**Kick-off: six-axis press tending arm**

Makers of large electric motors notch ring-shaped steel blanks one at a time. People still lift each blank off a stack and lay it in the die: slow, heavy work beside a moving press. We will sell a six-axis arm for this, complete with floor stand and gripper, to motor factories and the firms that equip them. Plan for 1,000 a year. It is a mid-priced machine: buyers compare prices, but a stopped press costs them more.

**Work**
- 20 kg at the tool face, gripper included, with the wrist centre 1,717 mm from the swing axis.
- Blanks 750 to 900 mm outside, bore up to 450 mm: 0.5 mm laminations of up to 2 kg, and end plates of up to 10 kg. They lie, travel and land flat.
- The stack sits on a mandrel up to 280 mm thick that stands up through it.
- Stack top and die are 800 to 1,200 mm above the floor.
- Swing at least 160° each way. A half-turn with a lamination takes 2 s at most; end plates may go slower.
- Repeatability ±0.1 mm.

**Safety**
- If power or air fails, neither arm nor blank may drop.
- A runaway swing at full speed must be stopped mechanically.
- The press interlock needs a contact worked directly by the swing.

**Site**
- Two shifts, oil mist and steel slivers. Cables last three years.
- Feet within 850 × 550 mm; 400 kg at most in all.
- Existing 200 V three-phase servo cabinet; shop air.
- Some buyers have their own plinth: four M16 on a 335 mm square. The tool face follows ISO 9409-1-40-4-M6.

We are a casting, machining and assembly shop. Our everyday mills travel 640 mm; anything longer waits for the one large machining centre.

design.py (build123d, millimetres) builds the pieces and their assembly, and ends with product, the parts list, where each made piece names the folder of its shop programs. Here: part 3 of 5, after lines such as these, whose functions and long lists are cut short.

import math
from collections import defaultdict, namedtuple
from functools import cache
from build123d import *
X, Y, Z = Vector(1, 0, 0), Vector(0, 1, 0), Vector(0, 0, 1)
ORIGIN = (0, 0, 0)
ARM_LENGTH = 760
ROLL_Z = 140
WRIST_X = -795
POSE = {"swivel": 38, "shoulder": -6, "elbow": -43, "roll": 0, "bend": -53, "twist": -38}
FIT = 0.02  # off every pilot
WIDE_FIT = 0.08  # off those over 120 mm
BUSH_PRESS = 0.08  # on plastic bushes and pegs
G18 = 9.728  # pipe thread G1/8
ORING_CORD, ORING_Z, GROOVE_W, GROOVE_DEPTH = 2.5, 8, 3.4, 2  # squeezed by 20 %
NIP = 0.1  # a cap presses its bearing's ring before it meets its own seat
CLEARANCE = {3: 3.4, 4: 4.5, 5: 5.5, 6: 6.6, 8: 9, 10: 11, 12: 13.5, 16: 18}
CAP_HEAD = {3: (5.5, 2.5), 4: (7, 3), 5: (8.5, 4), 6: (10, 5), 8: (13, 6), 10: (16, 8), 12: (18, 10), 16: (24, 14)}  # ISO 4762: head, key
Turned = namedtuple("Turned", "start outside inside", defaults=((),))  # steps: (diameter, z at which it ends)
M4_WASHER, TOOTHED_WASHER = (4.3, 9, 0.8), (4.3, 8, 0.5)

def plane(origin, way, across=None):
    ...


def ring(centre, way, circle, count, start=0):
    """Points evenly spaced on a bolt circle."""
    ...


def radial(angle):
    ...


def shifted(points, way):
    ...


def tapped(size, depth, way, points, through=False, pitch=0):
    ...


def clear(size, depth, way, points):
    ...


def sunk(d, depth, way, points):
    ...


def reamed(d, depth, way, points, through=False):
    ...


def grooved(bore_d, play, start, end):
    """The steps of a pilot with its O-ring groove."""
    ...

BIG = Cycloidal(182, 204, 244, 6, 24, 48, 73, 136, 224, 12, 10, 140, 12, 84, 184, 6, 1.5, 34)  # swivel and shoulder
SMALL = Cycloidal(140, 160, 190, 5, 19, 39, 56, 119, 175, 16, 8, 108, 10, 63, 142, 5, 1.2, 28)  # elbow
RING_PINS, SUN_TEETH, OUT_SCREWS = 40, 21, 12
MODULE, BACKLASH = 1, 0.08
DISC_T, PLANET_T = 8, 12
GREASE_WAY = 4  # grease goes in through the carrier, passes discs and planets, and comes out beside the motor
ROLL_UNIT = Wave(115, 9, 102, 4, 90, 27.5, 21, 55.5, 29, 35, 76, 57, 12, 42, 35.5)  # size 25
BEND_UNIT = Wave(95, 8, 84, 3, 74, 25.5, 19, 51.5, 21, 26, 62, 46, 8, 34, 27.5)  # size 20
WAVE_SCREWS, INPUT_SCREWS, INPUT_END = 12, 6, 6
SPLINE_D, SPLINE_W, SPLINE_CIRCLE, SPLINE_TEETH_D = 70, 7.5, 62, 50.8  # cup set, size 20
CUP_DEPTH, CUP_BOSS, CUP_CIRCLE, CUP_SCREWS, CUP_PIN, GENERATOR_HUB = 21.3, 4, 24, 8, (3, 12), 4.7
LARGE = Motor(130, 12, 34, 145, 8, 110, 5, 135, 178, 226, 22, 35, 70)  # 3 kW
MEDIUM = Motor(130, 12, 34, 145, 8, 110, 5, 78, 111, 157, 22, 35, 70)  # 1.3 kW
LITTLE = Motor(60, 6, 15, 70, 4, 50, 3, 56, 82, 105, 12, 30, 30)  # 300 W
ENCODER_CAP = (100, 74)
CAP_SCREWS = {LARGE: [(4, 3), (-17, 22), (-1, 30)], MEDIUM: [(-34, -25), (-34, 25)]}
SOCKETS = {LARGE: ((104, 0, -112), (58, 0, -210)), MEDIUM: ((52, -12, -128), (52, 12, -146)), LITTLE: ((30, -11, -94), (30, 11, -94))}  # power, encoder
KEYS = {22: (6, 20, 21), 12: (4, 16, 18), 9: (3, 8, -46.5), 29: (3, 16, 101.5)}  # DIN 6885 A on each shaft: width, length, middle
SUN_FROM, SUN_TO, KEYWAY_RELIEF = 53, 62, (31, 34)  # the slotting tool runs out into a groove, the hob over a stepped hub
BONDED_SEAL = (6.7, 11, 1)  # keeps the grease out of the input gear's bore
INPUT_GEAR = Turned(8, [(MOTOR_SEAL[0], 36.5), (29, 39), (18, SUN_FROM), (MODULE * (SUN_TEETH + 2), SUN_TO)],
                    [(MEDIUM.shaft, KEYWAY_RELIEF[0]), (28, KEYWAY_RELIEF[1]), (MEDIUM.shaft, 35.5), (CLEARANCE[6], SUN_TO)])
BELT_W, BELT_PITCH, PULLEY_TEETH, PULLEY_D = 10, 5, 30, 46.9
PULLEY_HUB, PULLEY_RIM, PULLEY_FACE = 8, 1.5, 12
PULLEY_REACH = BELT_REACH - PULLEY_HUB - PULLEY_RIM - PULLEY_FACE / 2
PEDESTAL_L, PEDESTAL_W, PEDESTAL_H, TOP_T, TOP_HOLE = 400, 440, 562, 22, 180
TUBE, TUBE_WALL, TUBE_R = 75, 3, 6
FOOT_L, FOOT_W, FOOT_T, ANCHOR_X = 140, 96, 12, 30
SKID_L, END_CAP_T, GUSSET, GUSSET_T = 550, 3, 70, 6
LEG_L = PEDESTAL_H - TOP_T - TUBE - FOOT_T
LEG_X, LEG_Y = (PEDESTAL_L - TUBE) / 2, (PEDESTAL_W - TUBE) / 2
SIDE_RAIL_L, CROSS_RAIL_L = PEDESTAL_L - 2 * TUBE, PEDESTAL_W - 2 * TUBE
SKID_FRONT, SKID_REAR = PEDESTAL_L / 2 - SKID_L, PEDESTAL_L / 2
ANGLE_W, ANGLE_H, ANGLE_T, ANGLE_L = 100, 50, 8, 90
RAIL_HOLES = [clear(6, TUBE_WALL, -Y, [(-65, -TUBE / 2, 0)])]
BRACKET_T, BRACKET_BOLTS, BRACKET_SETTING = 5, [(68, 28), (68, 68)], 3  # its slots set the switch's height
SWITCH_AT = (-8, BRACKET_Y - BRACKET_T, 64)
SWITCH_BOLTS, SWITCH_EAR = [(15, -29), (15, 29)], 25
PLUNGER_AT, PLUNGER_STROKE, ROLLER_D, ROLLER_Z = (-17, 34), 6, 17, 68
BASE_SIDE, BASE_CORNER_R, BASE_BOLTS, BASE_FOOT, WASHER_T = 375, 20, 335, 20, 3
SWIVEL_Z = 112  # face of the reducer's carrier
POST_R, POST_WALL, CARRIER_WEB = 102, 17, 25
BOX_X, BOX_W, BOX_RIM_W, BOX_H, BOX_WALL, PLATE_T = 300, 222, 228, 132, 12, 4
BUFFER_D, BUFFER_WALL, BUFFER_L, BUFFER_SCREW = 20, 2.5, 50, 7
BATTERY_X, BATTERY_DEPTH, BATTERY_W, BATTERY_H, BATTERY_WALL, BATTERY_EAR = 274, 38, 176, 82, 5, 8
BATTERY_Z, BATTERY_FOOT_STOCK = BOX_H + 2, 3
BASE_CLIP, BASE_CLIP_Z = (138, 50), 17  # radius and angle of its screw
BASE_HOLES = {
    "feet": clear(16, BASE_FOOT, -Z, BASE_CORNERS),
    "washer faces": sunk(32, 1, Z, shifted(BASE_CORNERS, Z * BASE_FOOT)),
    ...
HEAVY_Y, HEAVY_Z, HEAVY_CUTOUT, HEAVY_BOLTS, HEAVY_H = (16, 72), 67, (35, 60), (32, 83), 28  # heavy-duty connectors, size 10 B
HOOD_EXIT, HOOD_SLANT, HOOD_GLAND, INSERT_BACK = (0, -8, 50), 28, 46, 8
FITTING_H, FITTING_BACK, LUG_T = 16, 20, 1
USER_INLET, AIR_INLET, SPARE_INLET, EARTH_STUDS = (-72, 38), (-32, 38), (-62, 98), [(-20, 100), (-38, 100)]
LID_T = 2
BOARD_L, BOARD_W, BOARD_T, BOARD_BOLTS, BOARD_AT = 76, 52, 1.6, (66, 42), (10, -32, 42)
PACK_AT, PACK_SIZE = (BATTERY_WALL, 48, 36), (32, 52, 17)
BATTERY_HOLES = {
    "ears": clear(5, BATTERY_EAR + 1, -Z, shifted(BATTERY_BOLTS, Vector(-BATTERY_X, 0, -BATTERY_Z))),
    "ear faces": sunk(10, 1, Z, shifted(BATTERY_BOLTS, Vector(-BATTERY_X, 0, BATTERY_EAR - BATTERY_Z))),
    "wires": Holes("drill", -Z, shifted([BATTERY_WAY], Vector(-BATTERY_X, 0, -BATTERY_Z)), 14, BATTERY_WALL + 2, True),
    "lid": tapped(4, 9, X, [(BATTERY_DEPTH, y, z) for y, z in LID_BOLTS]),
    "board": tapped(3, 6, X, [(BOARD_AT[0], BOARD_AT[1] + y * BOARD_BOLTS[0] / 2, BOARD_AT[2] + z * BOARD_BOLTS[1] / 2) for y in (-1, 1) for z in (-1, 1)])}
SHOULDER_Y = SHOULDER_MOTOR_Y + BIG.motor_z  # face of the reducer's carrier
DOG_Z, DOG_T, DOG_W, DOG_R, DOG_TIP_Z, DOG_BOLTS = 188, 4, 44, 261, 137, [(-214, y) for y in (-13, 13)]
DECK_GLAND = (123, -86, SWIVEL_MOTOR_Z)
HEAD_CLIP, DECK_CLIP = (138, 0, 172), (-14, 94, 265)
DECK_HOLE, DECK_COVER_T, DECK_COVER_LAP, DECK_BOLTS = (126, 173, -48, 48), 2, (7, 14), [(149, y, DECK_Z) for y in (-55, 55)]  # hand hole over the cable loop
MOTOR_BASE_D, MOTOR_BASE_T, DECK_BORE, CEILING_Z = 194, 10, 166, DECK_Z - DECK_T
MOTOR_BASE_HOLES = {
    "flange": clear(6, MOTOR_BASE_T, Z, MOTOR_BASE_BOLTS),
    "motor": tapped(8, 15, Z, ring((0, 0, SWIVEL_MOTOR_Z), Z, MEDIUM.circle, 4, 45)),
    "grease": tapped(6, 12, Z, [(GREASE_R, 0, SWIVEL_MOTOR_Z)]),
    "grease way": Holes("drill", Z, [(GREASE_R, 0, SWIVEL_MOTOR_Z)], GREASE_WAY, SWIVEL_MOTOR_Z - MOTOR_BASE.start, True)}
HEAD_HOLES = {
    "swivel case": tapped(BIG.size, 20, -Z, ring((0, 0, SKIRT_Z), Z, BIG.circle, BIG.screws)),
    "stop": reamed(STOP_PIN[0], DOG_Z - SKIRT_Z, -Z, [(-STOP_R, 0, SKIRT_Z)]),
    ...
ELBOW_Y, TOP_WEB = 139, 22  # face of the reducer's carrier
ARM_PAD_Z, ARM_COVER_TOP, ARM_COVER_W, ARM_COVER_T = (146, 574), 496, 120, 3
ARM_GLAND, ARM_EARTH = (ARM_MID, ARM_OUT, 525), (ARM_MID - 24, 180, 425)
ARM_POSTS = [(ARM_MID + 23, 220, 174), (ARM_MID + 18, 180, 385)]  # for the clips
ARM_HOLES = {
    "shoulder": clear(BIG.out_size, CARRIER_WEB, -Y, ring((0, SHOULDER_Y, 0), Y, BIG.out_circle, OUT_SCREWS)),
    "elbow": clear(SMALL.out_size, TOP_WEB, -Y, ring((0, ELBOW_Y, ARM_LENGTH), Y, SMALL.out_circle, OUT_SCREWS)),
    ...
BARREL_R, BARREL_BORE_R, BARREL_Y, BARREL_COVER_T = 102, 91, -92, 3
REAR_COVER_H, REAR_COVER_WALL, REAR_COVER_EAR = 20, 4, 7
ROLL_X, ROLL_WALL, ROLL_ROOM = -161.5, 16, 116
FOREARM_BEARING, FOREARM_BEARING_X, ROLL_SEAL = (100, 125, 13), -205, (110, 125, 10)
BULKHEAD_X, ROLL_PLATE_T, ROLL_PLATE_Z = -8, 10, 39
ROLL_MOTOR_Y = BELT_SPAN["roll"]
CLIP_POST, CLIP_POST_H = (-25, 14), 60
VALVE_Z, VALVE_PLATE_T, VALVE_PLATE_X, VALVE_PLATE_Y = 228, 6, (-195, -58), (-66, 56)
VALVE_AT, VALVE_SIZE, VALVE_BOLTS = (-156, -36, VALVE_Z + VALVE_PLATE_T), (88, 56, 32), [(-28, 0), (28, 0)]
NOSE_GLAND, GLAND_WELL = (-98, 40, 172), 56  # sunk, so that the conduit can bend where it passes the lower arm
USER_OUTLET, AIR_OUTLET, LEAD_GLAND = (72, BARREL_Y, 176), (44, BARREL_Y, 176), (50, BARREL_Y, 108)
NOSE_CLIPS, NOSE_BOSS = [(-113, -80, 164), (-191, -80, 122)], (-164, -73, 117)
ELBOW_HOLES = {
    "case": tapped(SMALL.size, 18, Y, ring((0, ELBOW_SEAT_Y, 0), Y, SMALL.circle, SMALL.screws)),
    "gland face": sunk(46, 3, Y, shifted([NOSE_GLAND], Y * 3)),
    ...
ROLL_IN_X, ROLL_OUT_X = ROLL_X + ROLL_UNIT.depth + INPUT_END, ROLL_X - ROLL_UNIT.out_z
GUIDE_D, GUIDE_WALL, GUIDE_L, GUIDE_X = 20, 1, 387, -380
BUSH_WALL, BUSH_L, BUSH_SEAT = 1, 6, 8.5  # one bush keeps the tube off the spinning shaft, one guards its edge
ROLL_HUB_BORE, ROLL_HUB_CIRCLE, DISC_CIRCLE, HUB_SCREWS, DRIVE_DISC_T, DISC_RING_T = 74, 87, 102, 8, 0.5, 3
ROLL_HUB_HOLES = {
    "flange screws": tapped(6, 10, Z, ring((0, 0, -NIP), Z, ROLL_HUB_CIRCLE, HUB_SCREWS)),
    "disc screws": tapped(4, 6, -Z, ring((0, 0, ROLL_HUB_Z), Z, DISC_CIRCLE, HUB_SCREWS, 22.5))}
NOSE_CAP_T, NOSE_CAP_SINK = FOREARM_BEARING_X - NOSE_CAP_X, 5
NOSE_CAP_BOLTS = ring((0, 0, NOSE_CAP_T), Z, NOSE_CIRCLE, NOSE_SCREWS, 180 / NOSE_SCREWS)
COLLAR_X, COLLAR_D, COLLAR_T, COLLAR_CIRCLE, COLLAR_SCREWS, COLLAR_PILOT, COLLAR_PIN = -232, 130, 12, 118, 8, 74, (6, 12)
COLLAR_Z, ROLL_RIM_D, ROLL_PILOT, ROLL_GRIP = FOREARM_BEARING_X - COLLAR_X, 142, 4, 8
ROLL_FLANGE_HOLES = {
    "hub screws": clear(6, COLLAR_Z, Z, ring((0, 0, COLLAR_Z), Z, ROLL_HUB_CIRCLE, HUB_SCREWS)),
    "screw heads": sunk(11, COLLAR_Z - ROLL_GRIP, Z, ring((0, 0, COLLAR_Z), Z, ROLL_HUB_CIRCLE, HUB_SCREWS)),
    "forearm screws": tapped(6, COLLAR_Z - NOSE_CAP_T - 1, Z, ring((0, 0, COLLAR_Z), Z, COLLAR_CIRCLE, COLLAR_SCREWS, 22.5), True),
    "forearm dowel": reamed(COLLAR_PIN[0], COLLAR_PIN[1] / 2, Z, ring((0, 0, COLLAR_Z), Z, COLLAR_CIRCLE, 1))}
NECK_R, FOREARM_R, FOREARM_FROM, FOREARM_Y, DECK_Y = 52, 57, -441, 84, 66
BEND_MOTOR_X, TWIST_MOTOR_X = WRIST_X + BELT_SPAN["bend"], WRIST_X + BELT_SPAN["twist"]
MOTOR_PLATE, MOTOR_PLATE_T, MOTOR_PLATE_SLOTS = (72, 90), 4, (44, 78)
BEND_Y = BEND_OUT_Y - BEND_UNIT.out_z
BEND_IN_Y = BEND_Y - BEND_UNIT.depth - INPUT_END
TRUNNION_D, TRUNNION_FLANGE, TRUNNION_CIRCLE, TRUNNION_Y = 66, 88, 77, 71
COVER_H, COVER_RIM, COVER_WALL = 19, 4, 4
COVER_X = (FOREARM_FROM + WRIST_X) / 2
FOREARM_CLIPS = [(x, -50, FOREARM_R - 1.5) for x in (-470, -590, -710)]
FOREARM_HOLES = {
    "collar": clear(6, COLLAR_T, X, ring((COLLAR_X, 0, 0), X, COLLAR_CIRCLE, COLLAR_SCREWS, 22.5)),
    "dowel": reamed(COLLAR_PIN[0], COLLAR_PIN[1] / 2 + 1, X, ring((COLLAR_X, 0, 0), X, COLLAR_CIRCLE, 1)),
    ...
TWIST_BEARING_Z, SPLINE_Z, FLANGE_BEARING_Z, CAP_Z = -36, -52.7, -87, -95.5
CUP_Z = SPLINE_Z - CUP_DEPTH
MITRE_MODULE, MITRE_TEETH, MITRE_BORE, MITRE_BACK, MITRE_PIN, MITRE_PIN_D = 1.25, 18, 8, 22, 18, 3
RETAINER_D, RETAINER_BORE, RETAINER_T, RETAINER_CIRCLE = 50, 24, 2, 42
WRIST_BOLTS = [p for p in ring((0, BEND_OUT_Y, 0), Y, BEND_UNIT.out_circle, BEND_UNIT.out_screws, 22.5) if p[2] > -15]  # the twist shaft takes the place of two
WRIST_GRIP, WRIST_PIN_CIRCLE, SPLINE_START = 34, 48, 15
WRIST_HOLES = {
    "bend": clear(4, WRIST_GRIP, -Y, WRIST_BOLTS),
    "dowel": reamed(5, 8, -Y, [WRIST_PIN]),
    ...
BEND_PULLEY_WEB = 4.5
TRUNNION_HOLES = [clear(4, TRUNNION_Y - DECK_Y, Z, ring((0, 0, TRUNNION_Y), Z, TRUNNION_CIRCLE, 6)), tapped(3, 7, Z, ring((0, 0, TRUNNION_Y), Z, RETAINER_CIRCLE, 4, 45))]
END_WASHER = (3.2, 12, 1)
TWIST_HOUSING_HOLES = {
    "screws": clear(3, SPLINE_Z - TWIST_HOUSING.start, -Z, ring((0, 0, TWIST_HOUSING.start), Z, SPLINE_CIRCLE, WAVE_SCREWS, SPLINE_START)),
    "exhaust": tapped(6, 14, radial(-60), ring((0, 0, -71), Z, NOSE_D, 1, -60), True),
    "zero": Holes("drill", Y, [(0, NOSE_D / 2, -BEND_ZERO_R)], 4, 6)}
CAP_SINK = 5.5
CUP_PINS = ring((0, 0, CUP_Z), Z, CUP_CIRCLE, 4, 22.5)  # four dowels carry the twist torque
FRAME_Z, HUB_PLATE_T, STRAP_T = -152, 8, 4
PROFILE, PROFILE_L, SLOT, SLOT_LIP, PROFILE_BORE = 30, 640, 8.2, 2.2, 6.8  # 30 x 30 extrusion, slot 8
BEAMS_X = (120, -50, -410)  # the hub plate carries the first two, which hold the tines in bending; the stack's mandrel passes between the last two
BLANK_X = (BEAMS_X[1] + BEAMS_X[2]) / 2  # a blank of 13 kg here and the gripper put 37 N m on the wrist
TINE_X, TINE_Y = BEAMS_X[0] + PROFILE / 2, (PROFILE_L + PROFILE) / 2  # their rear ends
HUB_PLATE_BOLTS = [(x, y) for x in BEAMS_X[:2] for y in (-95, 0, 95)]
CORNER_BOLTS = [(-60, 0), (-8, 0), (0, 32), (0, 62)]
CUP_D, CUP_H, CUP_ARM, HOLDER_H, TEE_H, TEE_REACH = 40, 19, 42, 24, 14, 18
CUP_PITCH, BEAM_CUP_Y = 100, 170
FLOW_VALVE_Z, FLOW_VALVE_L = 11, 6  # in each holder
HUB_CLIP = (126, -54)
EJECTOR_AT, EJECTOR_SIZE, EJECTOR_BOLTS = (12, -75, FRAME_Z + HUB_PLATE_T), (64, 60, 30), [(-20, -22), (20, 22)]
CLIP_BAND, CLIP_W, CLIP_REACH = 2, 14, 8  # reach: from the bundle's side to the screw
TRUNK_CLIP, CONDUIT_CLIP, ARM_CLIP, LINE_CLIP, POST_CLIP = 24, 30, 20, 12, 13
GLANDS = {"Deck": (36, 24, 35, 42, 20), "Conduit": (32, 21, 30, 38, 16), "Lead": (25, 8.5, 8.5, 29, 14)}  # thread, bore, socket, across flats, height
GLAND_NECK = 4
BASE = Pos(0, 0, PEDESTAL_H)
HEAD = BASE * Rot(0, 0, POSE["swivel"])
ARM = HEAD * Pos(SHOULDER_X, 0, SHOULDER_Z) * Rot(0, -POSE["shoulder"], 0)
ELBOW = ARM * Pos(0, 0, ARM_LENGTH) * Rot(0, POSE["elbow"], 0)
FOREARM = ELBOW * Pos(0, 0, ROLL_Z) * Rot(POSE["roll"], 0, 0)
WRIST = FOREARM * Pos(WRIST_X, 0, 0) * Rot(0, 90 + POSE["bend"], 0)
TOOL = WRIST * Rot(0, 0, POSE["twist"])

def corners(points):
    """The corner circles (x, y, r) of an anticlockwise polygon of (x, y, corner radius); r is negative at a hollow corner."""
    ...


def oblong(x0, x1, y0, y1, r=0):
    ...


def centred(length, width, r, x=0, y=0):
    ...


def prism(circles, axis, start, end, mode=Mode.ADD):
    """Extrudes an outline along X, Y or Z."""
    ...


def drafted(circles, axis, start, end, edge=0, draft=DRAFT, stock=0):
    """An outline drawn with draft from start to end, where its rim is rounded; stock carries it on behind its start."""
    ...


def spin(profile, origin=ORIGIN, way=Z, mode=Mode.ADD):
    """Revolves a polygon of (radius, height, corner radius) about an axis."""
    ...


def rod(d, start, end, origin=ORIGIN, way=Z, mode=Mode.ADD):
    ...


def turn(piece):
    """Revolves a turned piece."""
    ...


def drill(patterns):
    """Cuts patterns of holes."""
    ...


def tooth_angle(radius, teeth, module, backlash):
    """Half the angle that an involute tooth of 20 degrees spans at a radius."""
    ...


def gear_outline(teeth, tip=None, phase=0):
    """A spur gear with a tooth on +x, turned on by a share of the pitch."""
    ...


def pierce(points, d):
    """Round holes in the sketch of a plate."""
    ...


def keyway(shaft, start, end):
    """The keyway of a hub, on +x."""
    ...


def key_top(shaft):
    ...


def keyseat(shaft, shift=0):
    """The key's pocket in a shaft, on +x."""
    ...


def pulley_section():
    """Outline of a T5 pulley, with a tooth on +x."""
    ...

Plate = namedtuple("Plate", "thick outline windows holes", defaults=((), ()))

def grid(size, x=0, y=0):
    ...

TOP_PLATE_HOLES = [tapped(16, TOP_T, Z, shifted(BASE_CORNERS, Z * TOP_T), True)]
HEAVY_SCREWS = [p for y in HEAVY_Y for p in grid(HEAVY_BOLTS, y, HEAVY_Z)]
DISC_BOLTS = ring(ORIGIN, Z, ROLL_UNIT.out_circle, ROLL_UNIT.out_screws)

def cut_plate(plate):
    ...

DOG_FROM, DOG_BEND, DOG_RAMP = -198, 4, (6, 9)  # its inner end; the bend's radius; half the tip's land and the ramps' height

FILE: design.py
def make_switch_dog():
    inner, outer, drop = DOG_T / 2 - DOG_R, -DOG_T / 2 - DOG_R, DOG_TIP_Z - DOG_Z
    with BuildPart() as dog:
        prism(corners([(outer, drop), (inner, drop), (inner, 0, DOG_BEND), (DOG_FROM, 0), (DOG_FROM, DOG_T), (outer, DOG_T, DOG_BEND + DOG_T)]), "Y", -DOG_W, DOG_W)
        land, rise = DOG_RAMP
        prism(corners([(-land, drop), (land, drop), (DOG_W / 2, drop + rise), (DOG_W / 2, 10), (-DOG_W / 2, 10), (-DOG_W / 2, drop + rise)]), "X", -300, 0, Mode.INTERSECT)
        drill([clear(6, DOG_T, Z, [(x, y, DOG_T) for x, y in DOG_BOLTS])])
    return dog.part


# ================= Sawn pieces =================
def square_tube(axis, length):
    prism(centred(TUBE, TUBE, TUBE_R), axis, -length / 2, length / 2)
    prism(centred(TUBE - 2 * TUBE_WALL, TUBE - 2 * TUBE_WALL, TUBE_R - TUBE_WALL), axis, -length / 2, length / 2, Mode.SUBTRACT)


def make_leg():
    with BuildPart() as leg:
        square_tube("Z", LEG_L)
    return leg.part


def make_skid():
    with BuildPart() as skid:
        square_tube("X", SKID_L)
    return skid.part


def make_side_rail():
    with BuildPart() as rail:
        square_tube("X", SIDE_RAIL_L)
        drill(RAIL_HOLES)
    return rail.part


def make_cross_rail():
    with BuildPart() as rail:
        square_tube("Y", CROSS_RAIL_L)
    return rail.part


def make_locating_angle():
    with BuildPart() as angle:
        prism(corners([(0, 0), (ANGLE_W, 0), (ANGLE_W, ANGLE_T), (ANGLE_T, ANGLE_T), (ANGLE_T, ANGLE_H), (0, ANGLE_H)]), "Z", -ANGLE_L / 2, ANGLE_L / 2)
    return angle.part


BUFFER_HOLES = [clear(4, BUFFER_D, X, [(BUFFER_D / 2, 0, BUFFER_SCREW)])]


def make_stop_buffer():
    with BuildPart() as tube:
        rod(BUFFER_D, 0, BUFFER_L)
        Hole(BUFFER_D / 2 - BUFFER_WALL)
        drill(BUFFER_HOLES)
    return tube.part


def profile_section():
    """Outline of the extrusion: a T-slot in each face."""
    half, mouth, lip = PROFILE / 2, SLOT / 2, PROFILE / 2 - SLOT_LIP
    side = [(half, half - 1), (half, mouth), (lip, mouth), (lip, 8.2), (10.2, 8.2), (6, 4)]
    face = [(x, -y) for x, y in side] + side[::-1]
    return [turned for k in range(4) for x, y in face for turned in [((x, y), (-y, x), (-x, -y), (y, -x))[k]]]


def make_gripper_bar():
    with BuildPart() as bar:
        prism(corners(profile_section()), "X", 0, PROFILE_L)
        rod(PROFILE_BORE, 0, PROFILE_L, way=X, mode=Mode.SUBTRACT)
    return bar.part


# ================= Bought: cycloidal reducers =================
# Their main bearings, needle cages and lip seal are drawn as plain running faces
def crank_points(unit, start=0):
    return ring(ORIGIN, Z, MODULE * (SUN_TEETH + unit.planet), 3, start)


def disc_z(unit, k):
    """Underside of the first or second lobed disc."""
    return unit.flange_z + 3 + k * (DISC_T + 0.5)


def reduction(unit):
    return 1 + RING_PINS * unit.planet // SUN_TEETH


def out_threads(unit):
    return [tapped(unit.out_size, 1.7 * unit.out_size, -Z, ring(ORIGIN, Z, unit.out_circle, OUT_SCREWS), True), tapped(6, 8, -Z, [ORIGIN], True)]


def make_reducer_case(unit):
    low, high = disc_z(unit, 0) - 0.5, disc_z(unit, 2)
    with BuildPart() as case:
        turn(Turned(unit.case_z, [(unit.body, unit.flange_z), (unit.flange, unit.seat_z), *grooved(unit.body, WIDE_FIT, unit.seat_z, unit.top)],
                    [(unit.carrier, low), (unit.pin_circle + 0.4, high), (unit.carrier, unit.top)]))
        with BuildSketch(Plane.XY.offset(low + 0.3)):
            with PolarLocations(unit.pin_circle / 2, RING_PINS):
                Circle(unit.pin / 2)
        extrude(amount=high - low - 0.6)
        drill([clear(unit.size, unit.seat_z - unit.flange_z, Z, ring((0, 0, unit.seat_z), Z, unit.circle, unit.screws))])
    return case.part


def make_reducer_carrier(unit):
    low, high = disc_z(unit, 0) - 0.5, disc_z(unit, 2)
    with BuildPart() as carrier:
        turn(Turned(0, [(unit.carrier - WIDE_FIT, low)]))
        turn(Turned(high, [(unit.carrier - WIDE_FIT, unit.top)], [(26, unit.top)]))
        for point in crank_points(unit, 60):  # posts through the discs
            rod(unit.cam - 2 * unit.throw - 1, low, high, point)
        for point in crank_points(unit):
            rod(14.06, low - 10, unit.top, point, mode=Mode.SUBTRACT)
        rod(GREASE_WAY, 0, low, mode=Mode.SUBTRACT)
        drill(out_threads(unit))
    return carrier.part


def make_reducer_crank(unit):
    with BuildPart() as crank:
        rod(14, disc_z(unit, 0) - 10, unit.top + 4)
        for k, side in enumerate((1, -1)):  # eccentrics with their needle cages
            rod(unit.cam, disc_z(unit, k) - 0.2, disc_z(unit, k) + DISC_T + 0.2, (side * unit.throw, 0, 0))
        extrude(Plane.XY.offset(unit.top + 1) * gear_outline(unit.planet, phase=(unit.planet + 1) % 2 / 2), amount=PLANET_T, dir=Z)
    return crank.part


def make_reducer_disc(unit):
    count, lobes = 10 * (RING_PINS - 1), []
    for k in range(count):
        t = 360 * k / count
        arm, crank = Vector(unit.pin_circle / 2, 0).rotate(Axis.Z, t), Vector(unit.throw, 0).rotate(Axis.Z, RING_PINS * t)
        lobes.append(arm - crank - (arm - crank * RING_PINS).normalized() * (unit.pin / 2 + 0.1))
    with BuildPart() as disc:
        with BuildSketch():
            add(Face(Wire([Edge.make_three_point_arc(lobes[k], lobes[k + 1], lobes[(k + 2) % count]) for k in range(0, count, 2)])))
            pierce(crank_points(unit) + crank_points(unit, 60), unit.cam + 0.08)
            pierce([ORIGIN], 26)
        extrude(amount=DISC_T)
    return disc.part


def make_o_ring(bore_d):
    with BuildPart() as seal:
        Torus(bore_d / 2 - GROOVE_DEPTH + ORING_CORD / 2, ORING_CORD / 2)
    return seal.part


# ================= Bought: strain wave gears =================
# Teeth, crossed rollers and the oval of the wave generator are drawn as plain rounds
def wave_threads(unit):
    """Tapped holes of the output and of the input."""
    return ([tapped(4, 6, Z, ring((0, 0, unit.out_z), Z, unit.out_circle, unit.out_screws), True)],
            [tapped(3, 4.5, -Z, ring((0, 0, -unit.depth - INPUT_END), Z, unit.in_circle, INPUT_SCREWS), True)])


def make_wave_housing(unit):
    with BuildPart() as housing:
        turn(Turned(-unit.depth, [(unit.body - FIT, 0), (unit.flange, unit.thick), (unit.body - FIT, unit.out_z - 2)], [(unit.shaft + 0.06, 4), (unit.out_d + 0.06, unit.out_z - 2)]))
        drill([clear(unit.size, unit.thick, -Z, ring(ORIGIN, Z, unit.circle, WAVE_SCREWS))])
    return housing.part


def make_wave_output(unit):
    with BuildPart() as output:
        turn(Turned(4.05, [(unit.out_d - FIT, unit.out_z)], [(unit.shaft + 0.6, unit.out_z)]))
        drill(wave_threads(unit)[0])
        if unit is BEND_UNIT:
            drill([reamed(5, 9, Z, ring((0, 0, unit.out_z), Z, WRIST_PIN_CIRCLE, 4, 22.5)[:2])])
    return output.part


def make_wave_input(unit):
    with BuildPart() as shaft:
        turn(Turned(-unit.depth - INPUT_END, [(unit.in_d - FIT, -unit.depth - 0.1), (unit.shaft, unit.out_z - 1)], [(unit.bore, unit.out_z - 1)]))
        drill(wave_threads(unit)[1])
    return shaft.part


def make_circular_spline():
    with BuildPart() as spline:
        turn(Turned(SPLINE_Z, [(SPLINE_D - FIT, SPLINE_Z + SPLINE_W)], [(SPLINE_TEETH_D + 0.1, SPLINE_Z + SPLINE_W)]))
        drill([clear(3, SPLINE_W, -Z, ring((0, 0, SPLINE_Z), Z, SPLINE_CIRCLE, WAVE_SCREWS, SPLINE_START))])
    return spline.part


def make_flexspline():
    r, top = SPLINE_TEETH_D / 2 - 0.2, SPLINE_Z + SPLINE_W
    with BuildPart() as cup:
        spin([(8, CUP_Z), (16, CUP_Z), (16, CUP_Z + 0.3), (r, CUP_Z + 0.3, 2.5), (r, top), (r - 0.9, top), (r - 0.9, CUP_Z + 1.2, 1.6), (16, CUP_Z + 1.2), (16, CUP_Z + CUP_BOSS), (8, CUP_Z + CUP_BOSS)])
        drill([clear(3, CUP_BOSS, -Z, ring((0, 0, CUP_Z), Z, CUP_CIRCLE, CUP_SCREWS)), reamed(CUP_PIN[0], CUP_BOSS, -Z, CUP_PINS, True)])
    return cup.part


def make_wave_generator():
    top = SPLINE_Z + SPLINE_W
    with BuildPart() as generator:
        turn(Turned(SPLINE_Z, [(SPLINE_TEETH_D - 2.3, top - 0.3), (21, top + GENERATOR_HUB)], [(9, top + GENERATOR_HUB)]))
        keyway(9, SPLINE_Z, top + GENERATOR_HUB)
    return generator.part


def motor_section(motor):
    a = motor.side / 2 - 2
    b = a - motor.corner
    return corners([(x, y, 2) for x, y in ((a, -b), (a, b), (b, a), (-b, a), (-a, b), (-a, -b), (-b, -a), (b, -a))])


def make_motor_stator(motor):
    with BuildPart() as stator:
        prism(centred(motor.side, motor.side, motor.flange), "Z", -motor.flange, 0)
        prism(motor_section(motor), "Z", -motor.stator, -motor.flange)
        turn(Turned(-1, [(motor.pilot - FIT, motor.pilot_h)]))
        if motor is LARGE:  # terminal box and power socket
            x, y, z = SOCKETS[motor][0]
            prism(centred(40, 40, 4, y, z), "X", 60, x - 16)
            rod(26, -16, 0, (x, y, z), X)
        rod(motor.rotor + 1, -motor.stator, -motor.flange - 4, mode=Mode.SUBTRACT)
        Hole(motor.shaft / 2 + 3.03)
        drill([clear(motor.size, motor.flange, Z, ring(ORIGIN, Z, motor.circle, 4, 45))])
    return stator.part


def make_motor_brake(motor):
    with BuildPart() as brake:
        prism(motor_section(motor), "Z", -motor.brake, -motor.stator)
        chamfer(brake.edges().group_by(Axis.Z)[-1], 0.6)
        rod(motor.rotor + 12, -motor.stator - 8, -motor.stator, mode=Mode.SUBTRACT)  # room for the friction disc
        Hole(motor.shaft / 2 + 0.03)
    return brake.part


def make_motor_encoder(motor):
    with BuildPart() as encoder:
        if motor is LARGE:
            spin([(0, 0), (58, 0), (57, 14, 6), (44, 16, 3), (42, motor.length - motor.brake, 8), (0, motor.length - motor.brake)], (0, 0, -motor.brake), -Z)
            add(drafted(oblong(20, 54, -21, 21, 4), "Z", -motor.brake - 2, -motor.length - 2, 2))
        else:
            add(drafted(centred(*ENCODER_CAP, 10) if motor is MEDIUM else centred(54, 54, 18), "Z", -motor.brake, -motor.length, 4))
        for x, y in CAP_SCREWS.get(motor, ()):  # pan heads
            spin([(0, -1), (3.5, -1), (3.5, 2.2, 1.5), (1.2, 2.2), (1.2, 0.8), (0, 0.8)], (x, y, -motor.length), -Z)
        for point in SOCKETS[motor][motor is LARGE:]:
            rod(16, -10, 0, point, X)
        rod(motor.rotor * 0.7 + 2, -motor.brake - 12, -motor.brake, mode=Mode.SUBTRACT)  # room for the code disc
    return encoder.part


def shaft_threads(motor):
    return [tapped(6 if motor.shaft > 12 else 4, 16 if motor.shaft > 12 else 8, Z, [(0, 0, motor.shaft_l)], True)]


def make_motor_rotor(motor):
    neck = motor.shaft + 6
    with BuildPart() as rotor:
        turn(Turned(-motor.brake - 8, [(motor.rotor * 0.7, -motor.brake - 6), (motor.shaft, -motor.stator - 7.9), (motor.rotor + 8, -motor.stator - 2), (neck, 8 - motor.stator),
                                       (motor.rotor, -motor.flange - 4.1), (neck, INPUT_GEAR.start if motor.shaft > 12 else 3), (motor.shaft - FIT, motor.shaft_l)]))
        keyseat(motor.shaft)
        drill(shaft_threads(motor))
    return rotor.part


def make_key(shaft):
    width, length, middle = KEYS[shaft]
    with BuildPart() as key:
        prism([(0, middle + s * (length - width) / 2, width / 2) for s in (-1, 1)], "X", key_top(shaft) - width, key_top(shaft))
    return key.part


# ================= Bought: belts, pulleys, gears, bearings and seals =================
BELT_R = PULLEY_TEETH * BELT_PITCH / (2 * math.pi)
PULLEY_THREADS = [tapped(5, 12, Y, [(0, 17, PULLEY_HUB / 2)], True)]


def make_pulley():
    low = PULLEY_HUB + PULLEY_RIM
    with BuildPart() as pulley:
        prism(corners(pulley_section()), "Z", low, low + PULLEY_FACE)
        rod(34, 0, PULLEY_HUB)
        for z in (PULLEY_HUB, low + PULLEY_FACE):
            rod(51, z, z + PULLEY_RIM)
        Hole(LITTLE.shaft / 2)
        keyway(LITTLE.shaft, 0, 30)
        drill(PULLEY_THREADS)
    return pulley.part


def make_belt(teeth):
    span = (teeth - PULLEY_TEETH) * BELT_PITCH / 2

    def along(s, r):
        half, s = divmod(s % (teeth * BELT_PITCH), teeth * BELT_PITCH / 2)
        a = max(s - span, 0) / BELT_R
        x, y = min(s, span) + r * math.sin(a), -r * math.cos(a)
        return (span - x, -y) if half else (x, y)

    land = PULLEY_D / 2 + 0.04
    with BuildPart() as belt:
        prism([(0, 0, land + 1), (span, 0, land + 1)], "Z", -BELT_W / 2, BELT_W / 2)
        tooth = ((-1.3, land), (-0.88, land - 1.2), (0.88, land - 1.2), (1.3, land))
        prism(corners([along(k * BELT_PITCH + s, r) for k in range(teeth) for s, r in tooth]), "Z", -BELT_W, BELT_W, Mode.SUBTRACT)
    return belt.part


def make_mitre_gear():
    """The apex of its pitch cone is the origin; a gap lies on +x."""
    m, slant = MITRE_MODULE, math.sqrt(0.5)
    cone, face = MITRE_TEETH * m / 2 / slant, 5

    def on_cone(out, share=1.0):  # radius and height of a point out from the pitch circle along the back cone
        return (cone + out) * slant * share, (cone - out) * slant * share

    steps = [k * m for k in (-1.25, -0.5, 0, 0.5, 1.1)]
    widths = [(cone + v) * (math.pi * slant / MITRE_TEETH - tooth_angle(cone + v, MITRE_TEETH / slant, m, 0.12)) for v in steps]
    gap = list(zip(steps, widths)) + [(v, -w) for v, w in zip(steps[::-1], widths[::-1])]
    cutter = Solid.make_loft([Wire.make_polygon([(on_cone(v, share)[0], w * share, on_cone(v, share)[1]) for v, w in gap]) for share in (0.6, 1.05)], True)
    toe = 1 - face / cone
    with BuildPart() as gear:
        heel = on_cone(-2.2 * m)
        spin([(0, on_cone(-2.2 * m, toe)[1]), on_cone(-2.2 * m, toe), on_cone(m, toe), on_cone(m), heel, (heel[0], MITRE_BACK), (0, MITRE_BACK)])
        add([Rot(0, 0, 360 * k / MITRE_TEETH) * cutter for k in range(MITRE_TEETH)], mode=Mode.SUBTRACT)
        Hole(MITRE_BORE / 2, 2 * MITRE_BACK)
        rod(MITRE_PIN_D, -12, 12, (0, 0, MITRE_PIN), X, Mode.SUBTRACT)
    return gear.part


def bearing_ring(size, outer):
    """The rollers or balls are drawn as a ridge on the inner ring, in a groove of the outer"""
    bore_d, outside, width = size
    mid, ridge = (bore_d + outside) / 4 + 0.04 * outer, min(width, (outside - bore_d) / 2) / 4
    track = [(mid - ridge / 2, 0), (mid - ridge / 2, width / 2 - ridge), (mid + ridge / 2, width / 2), (mid - ridge / 2, width / 2 + ridge), (mid - ridge / 2, width)]
    spin([(outside / 2 - 0.3, 0), (outside / 2, 0.3), (outside / 2, width - 0.3), (outside / 2 - 0.3, width)] + track[::-1] if outer else
         track + [(bore_d / 2 + 0.3, width), (bore_d / 2, width - 0.3), (bore_d / 2, 0.3), (bore_d / 2 + 0.3, 0)])


def make_outer_ring(size):
    with BuildPart() as race:
        bearing_ring(size, True)
    return race.part


def make_inner_ring(size):
    with BuildPart() as race:
        bearing_ring(size, False)
    return race.part


def make_flanged_bush(bore_d):
    """Its flange lies under z = 0."""
    with BuildPart() as bush:
        rod(bore_d + 8, -BUSH_WALL, 0)
        rod(bore_d + 2 * BUSH_WALL + BUSH_PRESS, 0, BUSH_L - BUSH_WALL)
        Hole(bore_d / 2 + 0.05)
    return bush.part


def make_lip_seal(size):
    """DIN 3760 A; the air side is z = 0."""
    r, outside, width = size[0] / 2, size[1] / 2, size[2]
    with BuildPart() as seal:
        spin([(r + 1, 0), (outside, 0), (outside, width - 0.5), (outside - 0.5, width), (outside - 2, width), (outside - 2, 2), (r + 2.5, 2), (r + 3, width - 1), (r + 0.6, width - 1), (r, width - 2), (r, width - 2.6)])
    return seal.part


# ================= Bought: fasteners =================
def hexagon(across, start, end, mode=Mode.ADD):
    prism([(*p[:2], 0) for p in ring(ORIGIN, Z, across / math.cos(math.pi / 6), 6)], "Z", start, end, mode)


@cache
def make_screw(size, length):
    """ISO 4762."""
    head, key = CAP_HEAD[size]
    with BuildPart() as screw:
        spin([(0, -length), (0.4 * size, -length), (size / 2, 0.1 * size - length), (size / 2, 0), (head / 2, 0), (head / 2, 0.9 * size), (head / 2 - 0.1 * size, size), (0, size)])
        hexagon(key, 0.45 * size, size, Mode.SUBTRACT)
    return screw.part


def make_set_screw(size, length):
    """ISO 4026."""
    with BuildPart() as screw:
        spin([(0, -length), (0.35 * size, -length), (size / 2, 0.15 * size - length), (size / 2, 0), (0, 0)])
        hexagon(size / 2, -0.4 * length, 0, Mode.SUBTRACT)
    return screw.part


def make_pin(d, length):
    with BuildPart() as pin:
        turn(Turned(0, [(d, length)]))
    return pin.part


def make_washer(inside, outside, thick):
    with BuildPart() as washer:
        rod(outside, 0, thick)
        Hole(inside / 2)
    return washer.part


def make_anchor_bolt():
    """Stud and nut in one, as far as they stand above the floor"""
    with BuildPart() as bolt:
        rod(16, -FOOT_T - WASHER_T, 24)
        hexagon(24, 0, 13)
    return bolt.part


def make_eye_bolt():
    """DIN 580 M12."""
    with BuildPart() as eye:
        with Locations(Location((0, 0, 26), (90, 0, 0))):
            Torus(21, 6)
        spin([(0, -20.5), (6, -20.5), (6, 0), (15, 0), (15, 4.5), (9, 10), (0, 10)])
        spin([(6, -2), (15, -2), (15, 0), (6, 0)], mode=Mode.SUBTRACT)
    return eye.part


def make_grease_nipple():
    """DIN 71412 A, M6."""
    with BuildPart() as nipple:
        spin([(0, -5.5), (3, -5.5), (3, 4), (2.2, 6), (3.25, 8), (2, 10.5), (0, 10.5)])
        hexagon(7, 0, 3)
    return nipple.part


def make_slot_nut():
    with BuildPart() as nut:
        prism(corners([(-3.9, -6), (3.9, -6), (7.6, -2), (7.6, 0), (-7.6, 0), (-7.6, -2)]), "X", -9, 9)
        Hole(3)
    return nut.part


def make_lock_nut(size):
    with BuildPart() as nut:
        hexagon(size + 5, 0, 4)
        Hole(size / 2)
    return nut.part


# ================= Bought: fittings, connectors and the gripper's units =================
def clip_centre(d):
    """Where the bundle lies, from the clip's screw."""
    return -d / 2 - CLIP_REACH, 0, d / 2 + CLIP_BAND


def make_clip(d, size):
    x, _, z = clip_centre(d)
    with BuildPart() as clip:
        rod(d + 2 * CLIP_BAND - 0.2, -CLIP_W / 2, CLIP_W / 2, (x, 0, z), Y)
        prism(corners([(x, -CLIP_W / 2), (7, -CLIP_W / 2, 5), (7, CLIP_W / 2, 5), (x, CLIP_W / 2)]), "Z", 0, CLIP_BAND)
        rod(d, -CLIP_W, CLIP_W, (x, 0, z), Y, Mode.SUBTRACT)
        Hole(CLEARANCE[size] / 2)
    return clip.part


def make_clip_post():
    with BuildPart() as post:
        hexagon(8, 0, CLIP_POST_H)
        rod(5, -8, 0)
        rod(5, CLIP_POST_H - 10, CLIP_POST_H, mode=Mode.SUBTRACT)
    return post.part


def make_tie_mount():
    with BuildPart() as mount:
        prism(centred(28, 28, 2), "Z", 0, 2)
        prism(centred(6, 12, 1), "Z", 2, 6)
        prism(oblong(-3, 3, 2, 4), "X", -4, 4, Mode.SUBTRACT)
    return mount.part


def make_cable_bush():
    with BuildPart() as bush:
        turn(Turned(-12, [(GUIDE_D - 2 * GUIDE_WALL + 1, 0), (GUIDE_D + 2, 3)], [(POST_CLIP, 3)]))
    return bush.part


def make_gland(kind):
    """Its two halves and the slit insert that seals each wire are drawn as one"""
    thread, inside, socket, flats, height = GLANDS[kind]
    with BuildPart() as gland:
        spin([(0, -10), (thread / 2, -10), (thread / 2, 1), (flats / 2 - 1, 1), (flats / 2 - 1, height, 3), (0, height)])
        hexagon(flats, 0, 6)
        Hole(inside / 2)
        rod(socket, GLAND_NECK, height, mode=Mode.SUBTRACT)
    return gland.part


def make_heavy_socket():
    """Bulkhead housing, size 10 B, with its locking levers."""
    with BuildPart() as socket:
        prism(centred(43, 93, 5), "Z", 0, 4)
        prism(centred(43, 73, 6), "Z", 4, HEAVY_H)
        for side in (-1, 1):
            for x in (-24, 21):
                prism([(side * 16, 14, 5), (side * 24, HEAVY_H - 4, 4)], "X", x, x + 3)
        prism(centred(*HEAVY_CUTOUT, 2), "Z", 0, HEAVY_H, Mode.SUBTRACT)
        drill([clear(4, 4, -Z, [(*p, 0) for p in grid(HEAVY_BOLTS)])])
    return socket.part


def make_heavy_insert():
    with BuildPart() as insert:
        prism(centred(*HEAVY_CUTOUT, 2), "Z", 0, HEAVY_H)
        prism(centred(HEAVY_CUTOUT[0] - 2, HEAVY_CUTOUT[1] - 2, 2), "Z", -INSERT_BACK, 0)
    return insert.part


HOOD_WAY = Vector(0, -math.sin(math.radians(HOOD_SLANT)), math.cos(math.radians(HOOD_SLANT)))


def make_heavy_hood():
    with BuildPart() as hood:
        prism(corners([(-36.5, 0), (36.5, 0), (36.5, 44, 24), (10, 72, 8), (-36.5, 48, 8)]), "X", -21.5, 21.5)
        fillet([e for e in hood.faces().filter_by(Plane.YZ).edges() if e.center().Z > 1], 5)
        spin([(0, 0), (17, 0), (17, 22), (14, 22), (14, HOOD_GLAND, 4), (0, HOOD_GLAND)], HOOD_EXIT, HOOD_WAY)
    return hood.part


def make_panel_fitting(bore_d):
    """A round socket or a push-in bulkhead union on an M16 x 1.5 thread."""
    with BuildPart() as fitting:
        turn(Turned(-FITTING_BACK, [(12, -12), (16, 1), (14, FITTING_H)], [(bore_d, FITTING_H)]))
        hexagon(19, 0, 5)
    return fitting.part


def make_battery_pack():
    with BuildPart() as pack:
        prism(centred(*PACK_SIZE[:2], 3), "X", 0, PACK_SIZE[2])
        fillet(pack.faces().sort_by(Axis.X)[-1].edges(), 2.5)
    return pack.part


def make_battery_board():
    with BuildPart() as board:
        cut_plate(Plate(BOARD_T, centred(BOARD_L, BOARD_W, 0), holes=[(3.2, grid(BOARD_BOLTS))]))
    return board.part


def make_limit_switch():
    """Its back is z = 0, its plunger points along y."""
    x, z = PLUNGER_AT
    with BuildPart() as switch:
        add(drafted(oblong(-24, 9, -34, 34, 5), "Z", 0, 42, 3))
        prism(oblong(-20, 21, -35, 35, 5), "Z", 0, SWITCH_EAR)
        prism(oblong(-25, 6, 14, 42, 3), "Y", 30, 50)  # head
        rod(18, -46, -30, (-8, 0, 20), Y)  # cable entry
        rod(10.06, 34, 50, (x, 0, z), Y, Mode.SUBTRACT)
        drill([clear(5, SWITCH_EAR, -Z, [(*p, 0) for p in SWITCH_BOLTS])])
    return switch.part


def make_switch_plunger():
    x, z = PLUNGER_AT
    with BuildPart() as plunger:
        rod(10, 34 + PLUNGER_STROKE, ROLLER_Z - 2, (x, 0, z), Y)
        rod(ROLLER_D, z - 4, z + 4, (x, ROLLER_Z, 0))
    return plunger.part


VALVE_PORTS = {"supply": ((98, 12, 8), X), "coils": ((98, -14, 22), X), "suck": ((60, -34, 10), -Y), "blow": ((78, -34, 10), -Y)}


def make_valve_block():
    length, width, height = VALVE_SIZE
    with BuildPart() as block:
        prism(centred(length, width, 2), "Z", 0, height)
        prism(oblong(length / 2 - 2, 92, -width / 2, width / 2, 2), "Z", 0, 16)  # manifold
        for y in (-14, 14):  # solenoids
            prism(centred(24, 22, 2, 80, y), "Z", 16, height - 3)
        prism(centred(length + 2, 1, 0), "Z", height - 2, height, Mode.SUBTRACT)
        for point, way in VALVE_PORTS.values():
            rod(11, -8, 0, point, way)
        drill([clear(4, height, -Z, [(*p, 0) for p in VALVE_BOLTS]), sunk(8, 7, Z, [(*p, height) for p in VALVE_BOLTS])])
    return block.part


EJECTOR_PORTS = {"suck": ((38, 4, 20), X), "blow": ((38, 20, 20), X), "switch": ((38, -16, 20), X), "near": ((-20, -36, 8), -Y), "far": ((-38, 16, 14), -X)}


def make_ejector():
    with BuildPart() as ejector:
        prism(centred(*EJECTOR_SIZE[:2], 3), "Z", 0, EJECTOR_SIZE[2])
        for point, way in EJECTOR_PORTS.values():
            rod(11, -8, 0, point, way)
        drill([clear(4, EJECTOR_SIZE[2], -Z, [(*p, 0) for p in EJECTOR_BOLTS]), sunk(8, 7, Z, [(*p, EJECTOR_SIZE[2]) for p in EJECTOR_BOLTS])])
    return ejector.part


def make_suction_cup():
    with BuildPart() as cup:
        spin([(0, 4 - CUP_H), (CUP_D / 2 - 1, -CUP_H), (CUP_D / 2, -CUP_H), (CUP_D / 2, 1 - CUP_H), (8, -11), (6.8, -5), (G18 / 2, -5), (G18 / 2, 14), (0, 14)])
        hexagon(14, -5, 0)
        Hole(2)
    return cup.part


def make_flow_valve():
    """Its ball, which shuts when the cup is open, is left out"""
    with BuildPart() as valve:
        turn(Turned(0, [(G18, FLOW_VALVE_L)]))
        hexagon(4, 0, FLOW_VALVE_L, Mode.SUBTRACT)
    return valve.part

def make_push_in(ports):
    """A branch tee (two ports) or an elbow (one) for 6 mm hose, on G1/8."""
    with BuildPart() as fitting:
        rod(G18, -6, TEE_H)
        hexagon(13, 0, 5)
        rod(12, -TEE_REACH if ports == 2 else -6, TEE_REACH, (0, 0, TEE_H), X)
        rod(4, -TEE_REACH if ports == 2 else -2, TEE_REACH, (0, 0, TEE_H), X, Mode.SUBTRACT)
        rod(3.5, -6, TEE_H, mode=Mode.SUBTRACT)
    return fitting.part


def make_bar_cap():
    with BuildPart() as cap:
        prism(centred(PROFILE, PROFILE, 2), "Z", 0, 3)
        rod(PROFILE_BORE + BUSH_PRESS, -8, 0)  # the peg has barbed ribs
    return cap.part


# ================= Where the pieces go =================
def on(frame, point=ORIGIN, way=Z, across=None):
    """The place of a piece whose origin lies at a point of a link and whose z points that way."""
    return frame * plane(point, way, across).location


def spot(frame, point=ORIGIN):
    return [round(v, 4) for v in (frame * Pos(*point)).position]


def heading(frame, way=Z):
    return [round(v, 8) for v in (frame * Pos(*way)).position - frame.position]


# A main axis: its reducer and motor, the carrier's place, the bodies of carrier and case, and the way the case turns with the joint.
MainAxis = namedtuple("MainAxis", "name unit motor carrier carrier_body case_body sense")
MAIN_AXES = SWIVEL, SHOULDER, ELBOW_AXIS = [
    MainAxis("swivel", BIG, MEDIUM, on(BASE, (0, 0, SWIVEL_Z)), "base", "head", 1),
    MainAxis("shoulder", BIG, LARGE, on(ARM, (0, SHOULDER_Y, 0), -Y), "lower arm", "head", -1),
    MainAxis("elbow", SMALL, MEDIUM, on(ARM, (0, ELBOW_Y, ARM_LENGTH), -Y), "lower arm", "elbow housing", -1)]


def crank_angle(axis):
    return axis.sense * POSE[axis.name] * RING_PINS


def case_at(axis):
    return axis.carrier * Rot(0, 0, axis.sense * POSE[axis.name])


def motor_at(axis):
    return on(case_at(axis), (0, 0, axis.unit.motor_z), -Z)


def rotor_at(axis):
    return on(axis.carrier * Rot(0, 0, -crank_angle(axis) * axis.unit.planet / SUN_TEETH), (0, 0, axis.unit.motor_z), -Z)


def cranks_at(axis):
    return [axis.carrier * Pos(p) * Rot(0, 0, crank_angle(axis)) for p in crank_points(axis.unit)]


def eccentrics_at(axis):
    return [cranks_at(axis)[0] * Pos(side * axis.unit.throw, 0, disc_z(axis.unit, k)) for k, side in enumerate((1, -1))]


def discs_at(axis):
    return [axis.carrier * Rot(0, 0, 180 * k) * Pos(radial(crank_angle(axis)) * axis.unit.throw + Z * disc_z(axis.unit, k)) for k in (0, 1)]


ROLL_HOUSING = on(ELBOW, (ROLL_X, 0, ROLL_Z), -X)
ROLL_INPUT = on(ELBOW, (ROLL_IN_X, 0, ROLL_Z), X)
ROLL_OUTPUT, ROLL_HUB_AT = on(FOREARM, (ROLL_OUT_X, 0, 0), -X), on(FOREARM, (FOREARM_BEARING_X, 0, 0), -X)
NOSE = on(ELBOW, (FOREARM_BEARING_X, 0, ROLL_Z), -X)
ROLL_PLATE = on(ELBOW, (BULKHEAD_X, 0, ROLL_Z), X)
ROLL_MOTOR = on(ELBOW, (BULKHEAD_X + ROLL_PLATE_T, ROLL_MOTOR_Y, ROLL_Z), -X, -Y)
CLIP_POST_AT, BUSH_AT = ROLL_PLATE * Pos(*CLIP_POST, ROLL_PLATE_T), on(FOREARM, (GUIDE_X, 0, 0), -X)
ROLL_ROTOR = ROLL_MOTOR * Rot(0, 0, 180 / PULLEY_TEETH)
BEND_HOUSING = on(FOREARM, (WRIST_X, BEND_Y, 0), Y)
BEND_INPUT = on(FOREARM, (WRIST_X, BEND_IN_Y, 0), -Y)
BEND_MOTOR = on(FOREARM, (BEND_MOTOR_X, -DECK_Y, 0), -Y)
TWIST_MOTOR = on(FOREARM, (TWIST_MOTOR_X, DECK_Y, 0), Y)
CROSS = on(FOREARM, (WRIST_X, 0, 0), Y)
TWIST_INPUT = WRIST * Rot(0, 0, -180 - POSE["bend"])  # the mitre gears mesh
LITTLE_MOTORS, LITTLE_ROTORS = [ROLL_MOTOR, BEND_MOTOR, TWIST_MOTOR], [ROLL_ROTOR, BEND_MOTOR, TWIST_MOTOR]
PULLEYS = [place * Pos(0, 0, PULLEY_REACH) for place in (BEND_MOTOR, TWIST_MOTOR, CROSS * Pos(0, 0, DECK_Y), ROLL_ROTOR)]
MITRES = [CROSS, on(TWIST_INPUT, way=-Z)]
COVERS = [on(FOREARM, (COVER_X, side * FOREARM_Y, 0), side * Y) for side in (-1, 1)]
PANEL_AT = on(BASE, (BOX_X, 0, 0), X)
EARTH_POINTS = [*(on(PANEL_AT, (*stud, 0), -Z, -Y) for stud in EARTH_STUDS), on(ARM, ARM_EARTH, Y, -Z)]  # the wire leaves along x
HEAVY_AT = [PANEL_AT * Pos(y, HEAVY_Z, PLATE_T) for y in HEAVY_Y]
BATTERY_BOX = BASE * Pos(BATTERY_X, 0, BATTERY_Z)
BOARD = on(BATTERY_BOX, BOARD_AT, X)
SWITCH, TIE_MOUNT = on(BASE, SWITCH_AT, -Y), on(BASE, (LEG_X, -PEDESTAL_W / 2, -190), -Y)
VALVES, EJECTOR = ELBOW * Pos(VALVE_AT), TOOL * Pos(EJECTOR_AT)
USER_SOCKETS = [PANEL_AT * Pos(*USER_INLET, PLATE_T), on(ELBOW, USER_OUTLET, -Y)]
AIR_UNIONS = [PANEL_AT * Pos(*AIR_INLET, PLATE_T), on(ELBOW, AIR_OUTLET, -Y)]
FEET = [on(BASE, (x, y, -PEDESTAL_H), Z, way) for x, way in ((SKID_FRONT - 20, -X), (SKID_REAR + 20, X)) for y in (-LEG_Y, LEG_Y)]
DECK_GLAND_AT, CONDUIT_GLANDS = on(HEAD, DECK_GLAND), [on(ARM, ARM_GLAND, Y), on(ELBOW, NOSE_GLAND, Y)]
TRUNK_CLIPS = [on(BASE, BASE_HOLES["clip"].points[0], Z, -radial(BASE_CLIP[1])), on(HEAD, HEAD_CLIP, Z, -X)]
ARM_CLIP_AT, POST_CLIP_AT = on(ARM, ARM_POSTS[1], Y), on(CLIP_POST_AT, (0, 0, CLIP_POST_H), Z, Y)
CONDUIT_CLIPS = [on(HEAD, DECK_CLIP, Z, radial(-20)), on(ARM, ARM_POSTS[0], Y)]
LINE_CLIPS = [*(on(ELBOW, p, -Y, -Z.rotate(Axis.Y, -20)) for p in NOSE_CLIPS), *(on(FOREARM, p, Z, Y) for p in FOREARM_CLIPS), on(TOOL, (*HUB_CLIP, FRAME_Z + HUB_PLATE_T), Z, Y)]
BAR_Z = FRAME_Z - PROFILE / 2
BARS = [*(on(TOOL, (x, -PROFILE_L / 2, BAR_Z), Z, Y) for x in BEAMS_X), *(on(TOOL, (TINE_X, side * TINE_Y, BAR_Z), Z, -X) for side in (-1, 1))]
BAR_CAPS = [(k, on(BARS[k], (PROFILE_L, 0, 0), X)) for k in (3, 4)] + [(k, on(BARS[k], way=-X)) for k in (3, 4)]
CORNER_PLATES = [place for x in BEAMS_X for place in (on(TOOL, (x, -TINE_Y, FRAME_Z)), on(TOOL, (x, TINE_Y, FRAME_Z + STRAP_T), -Z))]
CORNER_SCREWS = [(beam + x, side * (TINE_Y - y)) for beam in BEAMS_X for side in (-1, 1) for x, y in CORNER_BOLTS]
# The cups lie in a ring and are fed in two halves: the strap's screw, the way the strap points, and the way the hose comes from
CUPS = [cup for s in (-1, 1) for cup in (((BEAMS_X[1], s * BEAM_CUP_Y), X, -s * Y), *(((BLANK_X + k * CUP_PITCH, s * TINE_Y), -s * Y, X) for k in (1, 0, -1)), ((BEAMS_X[2], s * BEAM_CUP_Y), -X, s * Y))]
STRAP_SCREWS = [screw for screw, _, _ in CUPS]
STRAPS = [on(TOOL, (*screw, FRAME_Z - PROFILE - STRAP_T), Z, way) for screw, way, _ in CUPS]
TEES = [on(TOOL, Vector(*screw, FRAME_Z - PROFILE + HOLDER_H) + way * CUP_ARM, Z, inlet) for screw, way, inlet in CUPS]
NUT_SEATS = [*((x, y, FRAME_Z - SLOT_LIP, Z) for x, y in HUB_PLATE_BOLTS + CORNER_SCREWS), *((x, y, FRAME_Z - PROFILE + SLOT_LIP, -Z) for x, y in STRAP_SCREWS)]
BEAM_NUTS = [on(TOOL, (x, y, z), way, Y) for x, y, z, way in NUT_SEATS if abs(y) < TINE_Y]
SLOT_NUTS = BEAM_NUTS + [on(TOOL, (x, y, z), way) for x, y, z, way in NUT_SEATS if abs(y) == TINE_Y]


def ports(*patterns):
    return [on(frame, p, holes.way) for frame, holes in patterns for p in holes.points]


NIPPLES = [on(a.carrier, way=-Z) for a in MAIN_AXES] + ports((WRIST, WRIST_HOLES["gear grease"]), (WRIST, WRIST_HOLES["cup grease"]))
GREASE_PLUGS = ports((HEAD, MOTOR_BASE_HOLES["grease"]), (HEAD, HEAD_HOLES["shoulder grease"]), (ELBOW, ELBOW_HOLES["grease"]), (WRIST, WRIST_HOLES["exhaust"]), (WRIST, TWIST_HOUSING_HOLES["exhaust"]))

# Cap screws by their job: size, length, the body that carries them
Screws = namedtuple("Screws", "size length body places")


def into(holes, grip, length, body, frame):
    """Screws that go through a grip into tapped holes."""
    return Screws(holes.d, length, body, [on(frame, p, holes.way) for p in shifted(holes.points, holes.way * grip)])


def through(size, length, body, frame, points, z, way=Z):
    return Screws(size, length, body, [on(frame, (*p[:2], z), way) for p in points])


def at_clips(size, length, body, clips):
    return Screws(size, length, body, [clip * Pos(0, 0, CLIP_BAND) for clip in clips])


def at_motor(motor, length, body, frame):
    return through(motor.size, length, body, frame, ring(ORIGIN, Z, motor.circle, 4, 45), -motor.flange, -Z)


SCREWS = {
    "base": into(TOP_PLATE_HOLES[0], BASE_FOOT - 1 + WASHER_T, 40, "base", BASE * Pos(0, 0, -TOP_T)),
    "buffers": into(BASE_HOLES["buffers"], BUFFER_D, 25, "base", BASE),
    "panel": into(BASE_HOLES["plate"], PLATE_T, 12, "base", BASE),
    "heavy sockets": through(4, 8, "base", PANEL_AT, HEAVY_SCREWS, PLATE_T + 4),
    "earth": Screws(4, 6, "base", [place * Pos(0, 0, LUG_T + TOOTHED_WASHER[2]) for place in EARTH_POINTS[:2]]),
    "battery box": into(BASE_HOLES["battery box"], BATTERY_EAR - 1, 12, "base", BASE),
    "battery lid": into(BATTERY_HOLES["lid"], LID_T, 8, "base", BATTERY_BOX),
    "board": into(BATTERY_HOLES["board"], BOARD_T, 6, "base", BATTERY_BOX),
    "bracket": into(BASE_HOLES["switch bracket"], BRACKET_T, 16, "base", BASE),
    "switch": through(5, 30, "base", SWITCH, SWITCH_BOLTS, SWITCH_EAR),
    "base clip": at_clips(6, 10, "base", TRUNK_CLIPS[:1]),
    "loop clip": at_clips(6, 10, "head", TRUNK_CLIPS[1:2]),
    "deck clip": at_clips(6, 10, "head", CONDUIT_CLIPS[:1]),
    "motor base": into(HEAD_HOLES["motor base"], MOTOR_BASE_T, 18, "head", HEAD),
    "deck cover": into(HEAD_HOLES["deck cover"], DECK_COVER_T, 8, "head", HEAD),
    "dog": into(HEAD_HOLES["dog"], DOG_T, 12, "head", HEAD),
    **{f"{a.name} case": through(a.unit.size, 40 if a.unit is BIG else 35, a.case_body, case_at(a), ring(ORIGIN, Z, a.unit.circle, a.unit.screws), a.unit.flange_z, -Z) for a in MAIN_AXES},
    **{f"{a.name} carrier": into(out_threads(a.unit)[0], *((CARRIER_WEB, 40) if a.unit is BIG else (TOP_WEB, 35)), a.carrier_body, a.carrier) for a in MAIN_AXES},
    **{f"{a.name} motor": at_motor(a.motor, 25, a.case_body, motor_at(a)) for a in MAIN_AXES},
    **{f"{a.name} gear": through(6, 40, f"{a.name} rotor", rotor_at(a), [ORIGIN], SUN_TO + BONDED_SEAL[2]) for a in MAIN_AXES},
    "arm cover": into(ARM_HOLES["cover"], ARM_COVER_T, 12, "lower arm", ARM),
    "arm clips": at_clips(6, 10, "lower arm", [CONDUIT_CLIPS[1], ARM_CLIP_AT]),
    "arm earth": through(4, 6, "lower arm", EARTH_POINTS[2], [ORIGIN], LUG_T + TOOTHED_WASHER[2]),
    "barrel cover": into(ELBOW_HOLES["barrel cover"], BARREL_COVER_T, 10, "elbow housing", ELBOW),
    "rear cover": into(ELBOW_HOLES["rear cover"], REAR_COVER_EAR, 16, "elbow housing", ELBOW),
    "valve plate": into(ELBOW_HOLES["valve plate"], VALVE_PLATE_T, 16, "elbow housing", ELBOW),
    "valves": through(4, 30, "elbow housing", VALVES, VALVE_BOLTS, VALVE_SIZE[2] - 7),
    "nose clips": at_clips(5, 8, "elbow housing", LINE_CLIPS[:2]),
    "post clip": at_clips(5, 8, "elbow housing", [POST_CLIP_AT]),
    "roll unit": into(ELBOW_HOLES["roll"], ROLL_UNIT.thick, 16, "elbow housing", ELBOW),
    "roll plate": into(ELBOW_HOLES["roll plate"], ROLL_PLATE_T, 20, "elbow housing", ELBOW),
    "bearing plate": into(ELBOW_HOLES["bearing plate"], ROLL_PLATE_T, 20, "elbow housing", ELBOW),
    "roll motor": at_motor(LITTLE, 12, "elbow housing", ROLL_MOTOR),
    "roll shaft": into(wave_threads(ROLL_UNIT)[1][0], 5, 8, "roll input", ROLL_HOUSING),
    "disc rim": into(ROLL_HUB_HOLES["disc screws"], DRIVE_DISC_T + M4_WASHER[2], 6, "forearm", ROLL_HUB_AT),
    "drive disc": through(4, 8, "forearm", ROLL_OUTPUT, DISC_BOLTS, DRIVE_DISC_T + DISC_RING_T),
    "nose cap": through(4, 20, "elbow housing", NOSE, NOSE_CAP_BOLTS, NOSE_CAP_T - NOSE_CAP_SINK),
    "roll flange": into(ROLL_HUB_HOLES["flange screws"], ROLL_GRIP + NIP, 16, "forearm", ROLL_HUB_AT),
    "collar": into(ROLL_FLANGE_HOLES["forearm screws"], COLLAR_T, 20, "forearm", ROLL_HUB_AT),
    "bend unit": into(FOREARM_HOLES["bend"], BEND_UNIT.thick, 14, "forearm", FOREARM),
    "trunnion": into(FOREARM_HOLES["trunnion"], TRUNNION_Y - DECK_Y, 12, "forearm", FOREARM),
    "trunnion retainer": into(TRUNNION_HOLES[1], RETAINER_T, 8, "forearm", CROSS),
    **{f"{name} slide": into(FOREARM_HOLES[f"{name} plate"], MOTOR_PLATE_T, 12, "forearm", FOREARM) for name in ("bend", "twist")},
    **{f"{name} motor": at_motor(LITTLE, 10, "forearm", frame) for name, frame in (("bend", BEND_MOTOR), ("twist", TWIST_MOTOR))},
    **{f"{name} cover": into(FOREARM_HOLES[f"{name} cover"], COVER_RIM - 1, 8, "forearm", FOREARM) for name in ("bend", "twist")},
    "forearm clips": at_clips(5, 8, "forearm", LINE_CLIPS[2:5]),
    "bend pulley": into(wave_threads(BEND_UNIT)[1][0], BEND_PULLEY_WEB, 8, "bend input", BEND_HOUSING),
    "wrist": Screws(4, 40, "wrist", [on(WRIST, p, Y) for p in shifted(WRIST_BOLTS, Y * (WRIST_GRIP + M4_WASHER[2]))]),
    "wrist retainer": into(WRIST_HOLES["retainer"], RETAINER_T, 8, "wrist", WRIST),
    "twist housing": through(3, 50, "wrist", WRIST, WRIST_HOLES["spline"].points, CAP_Z + CAP_SINK, -Z),
    "generator": through(3, 6, "twist input", WRIST, [ORIGIN], SPLINE_Z - END_WASHER[2], -Z),
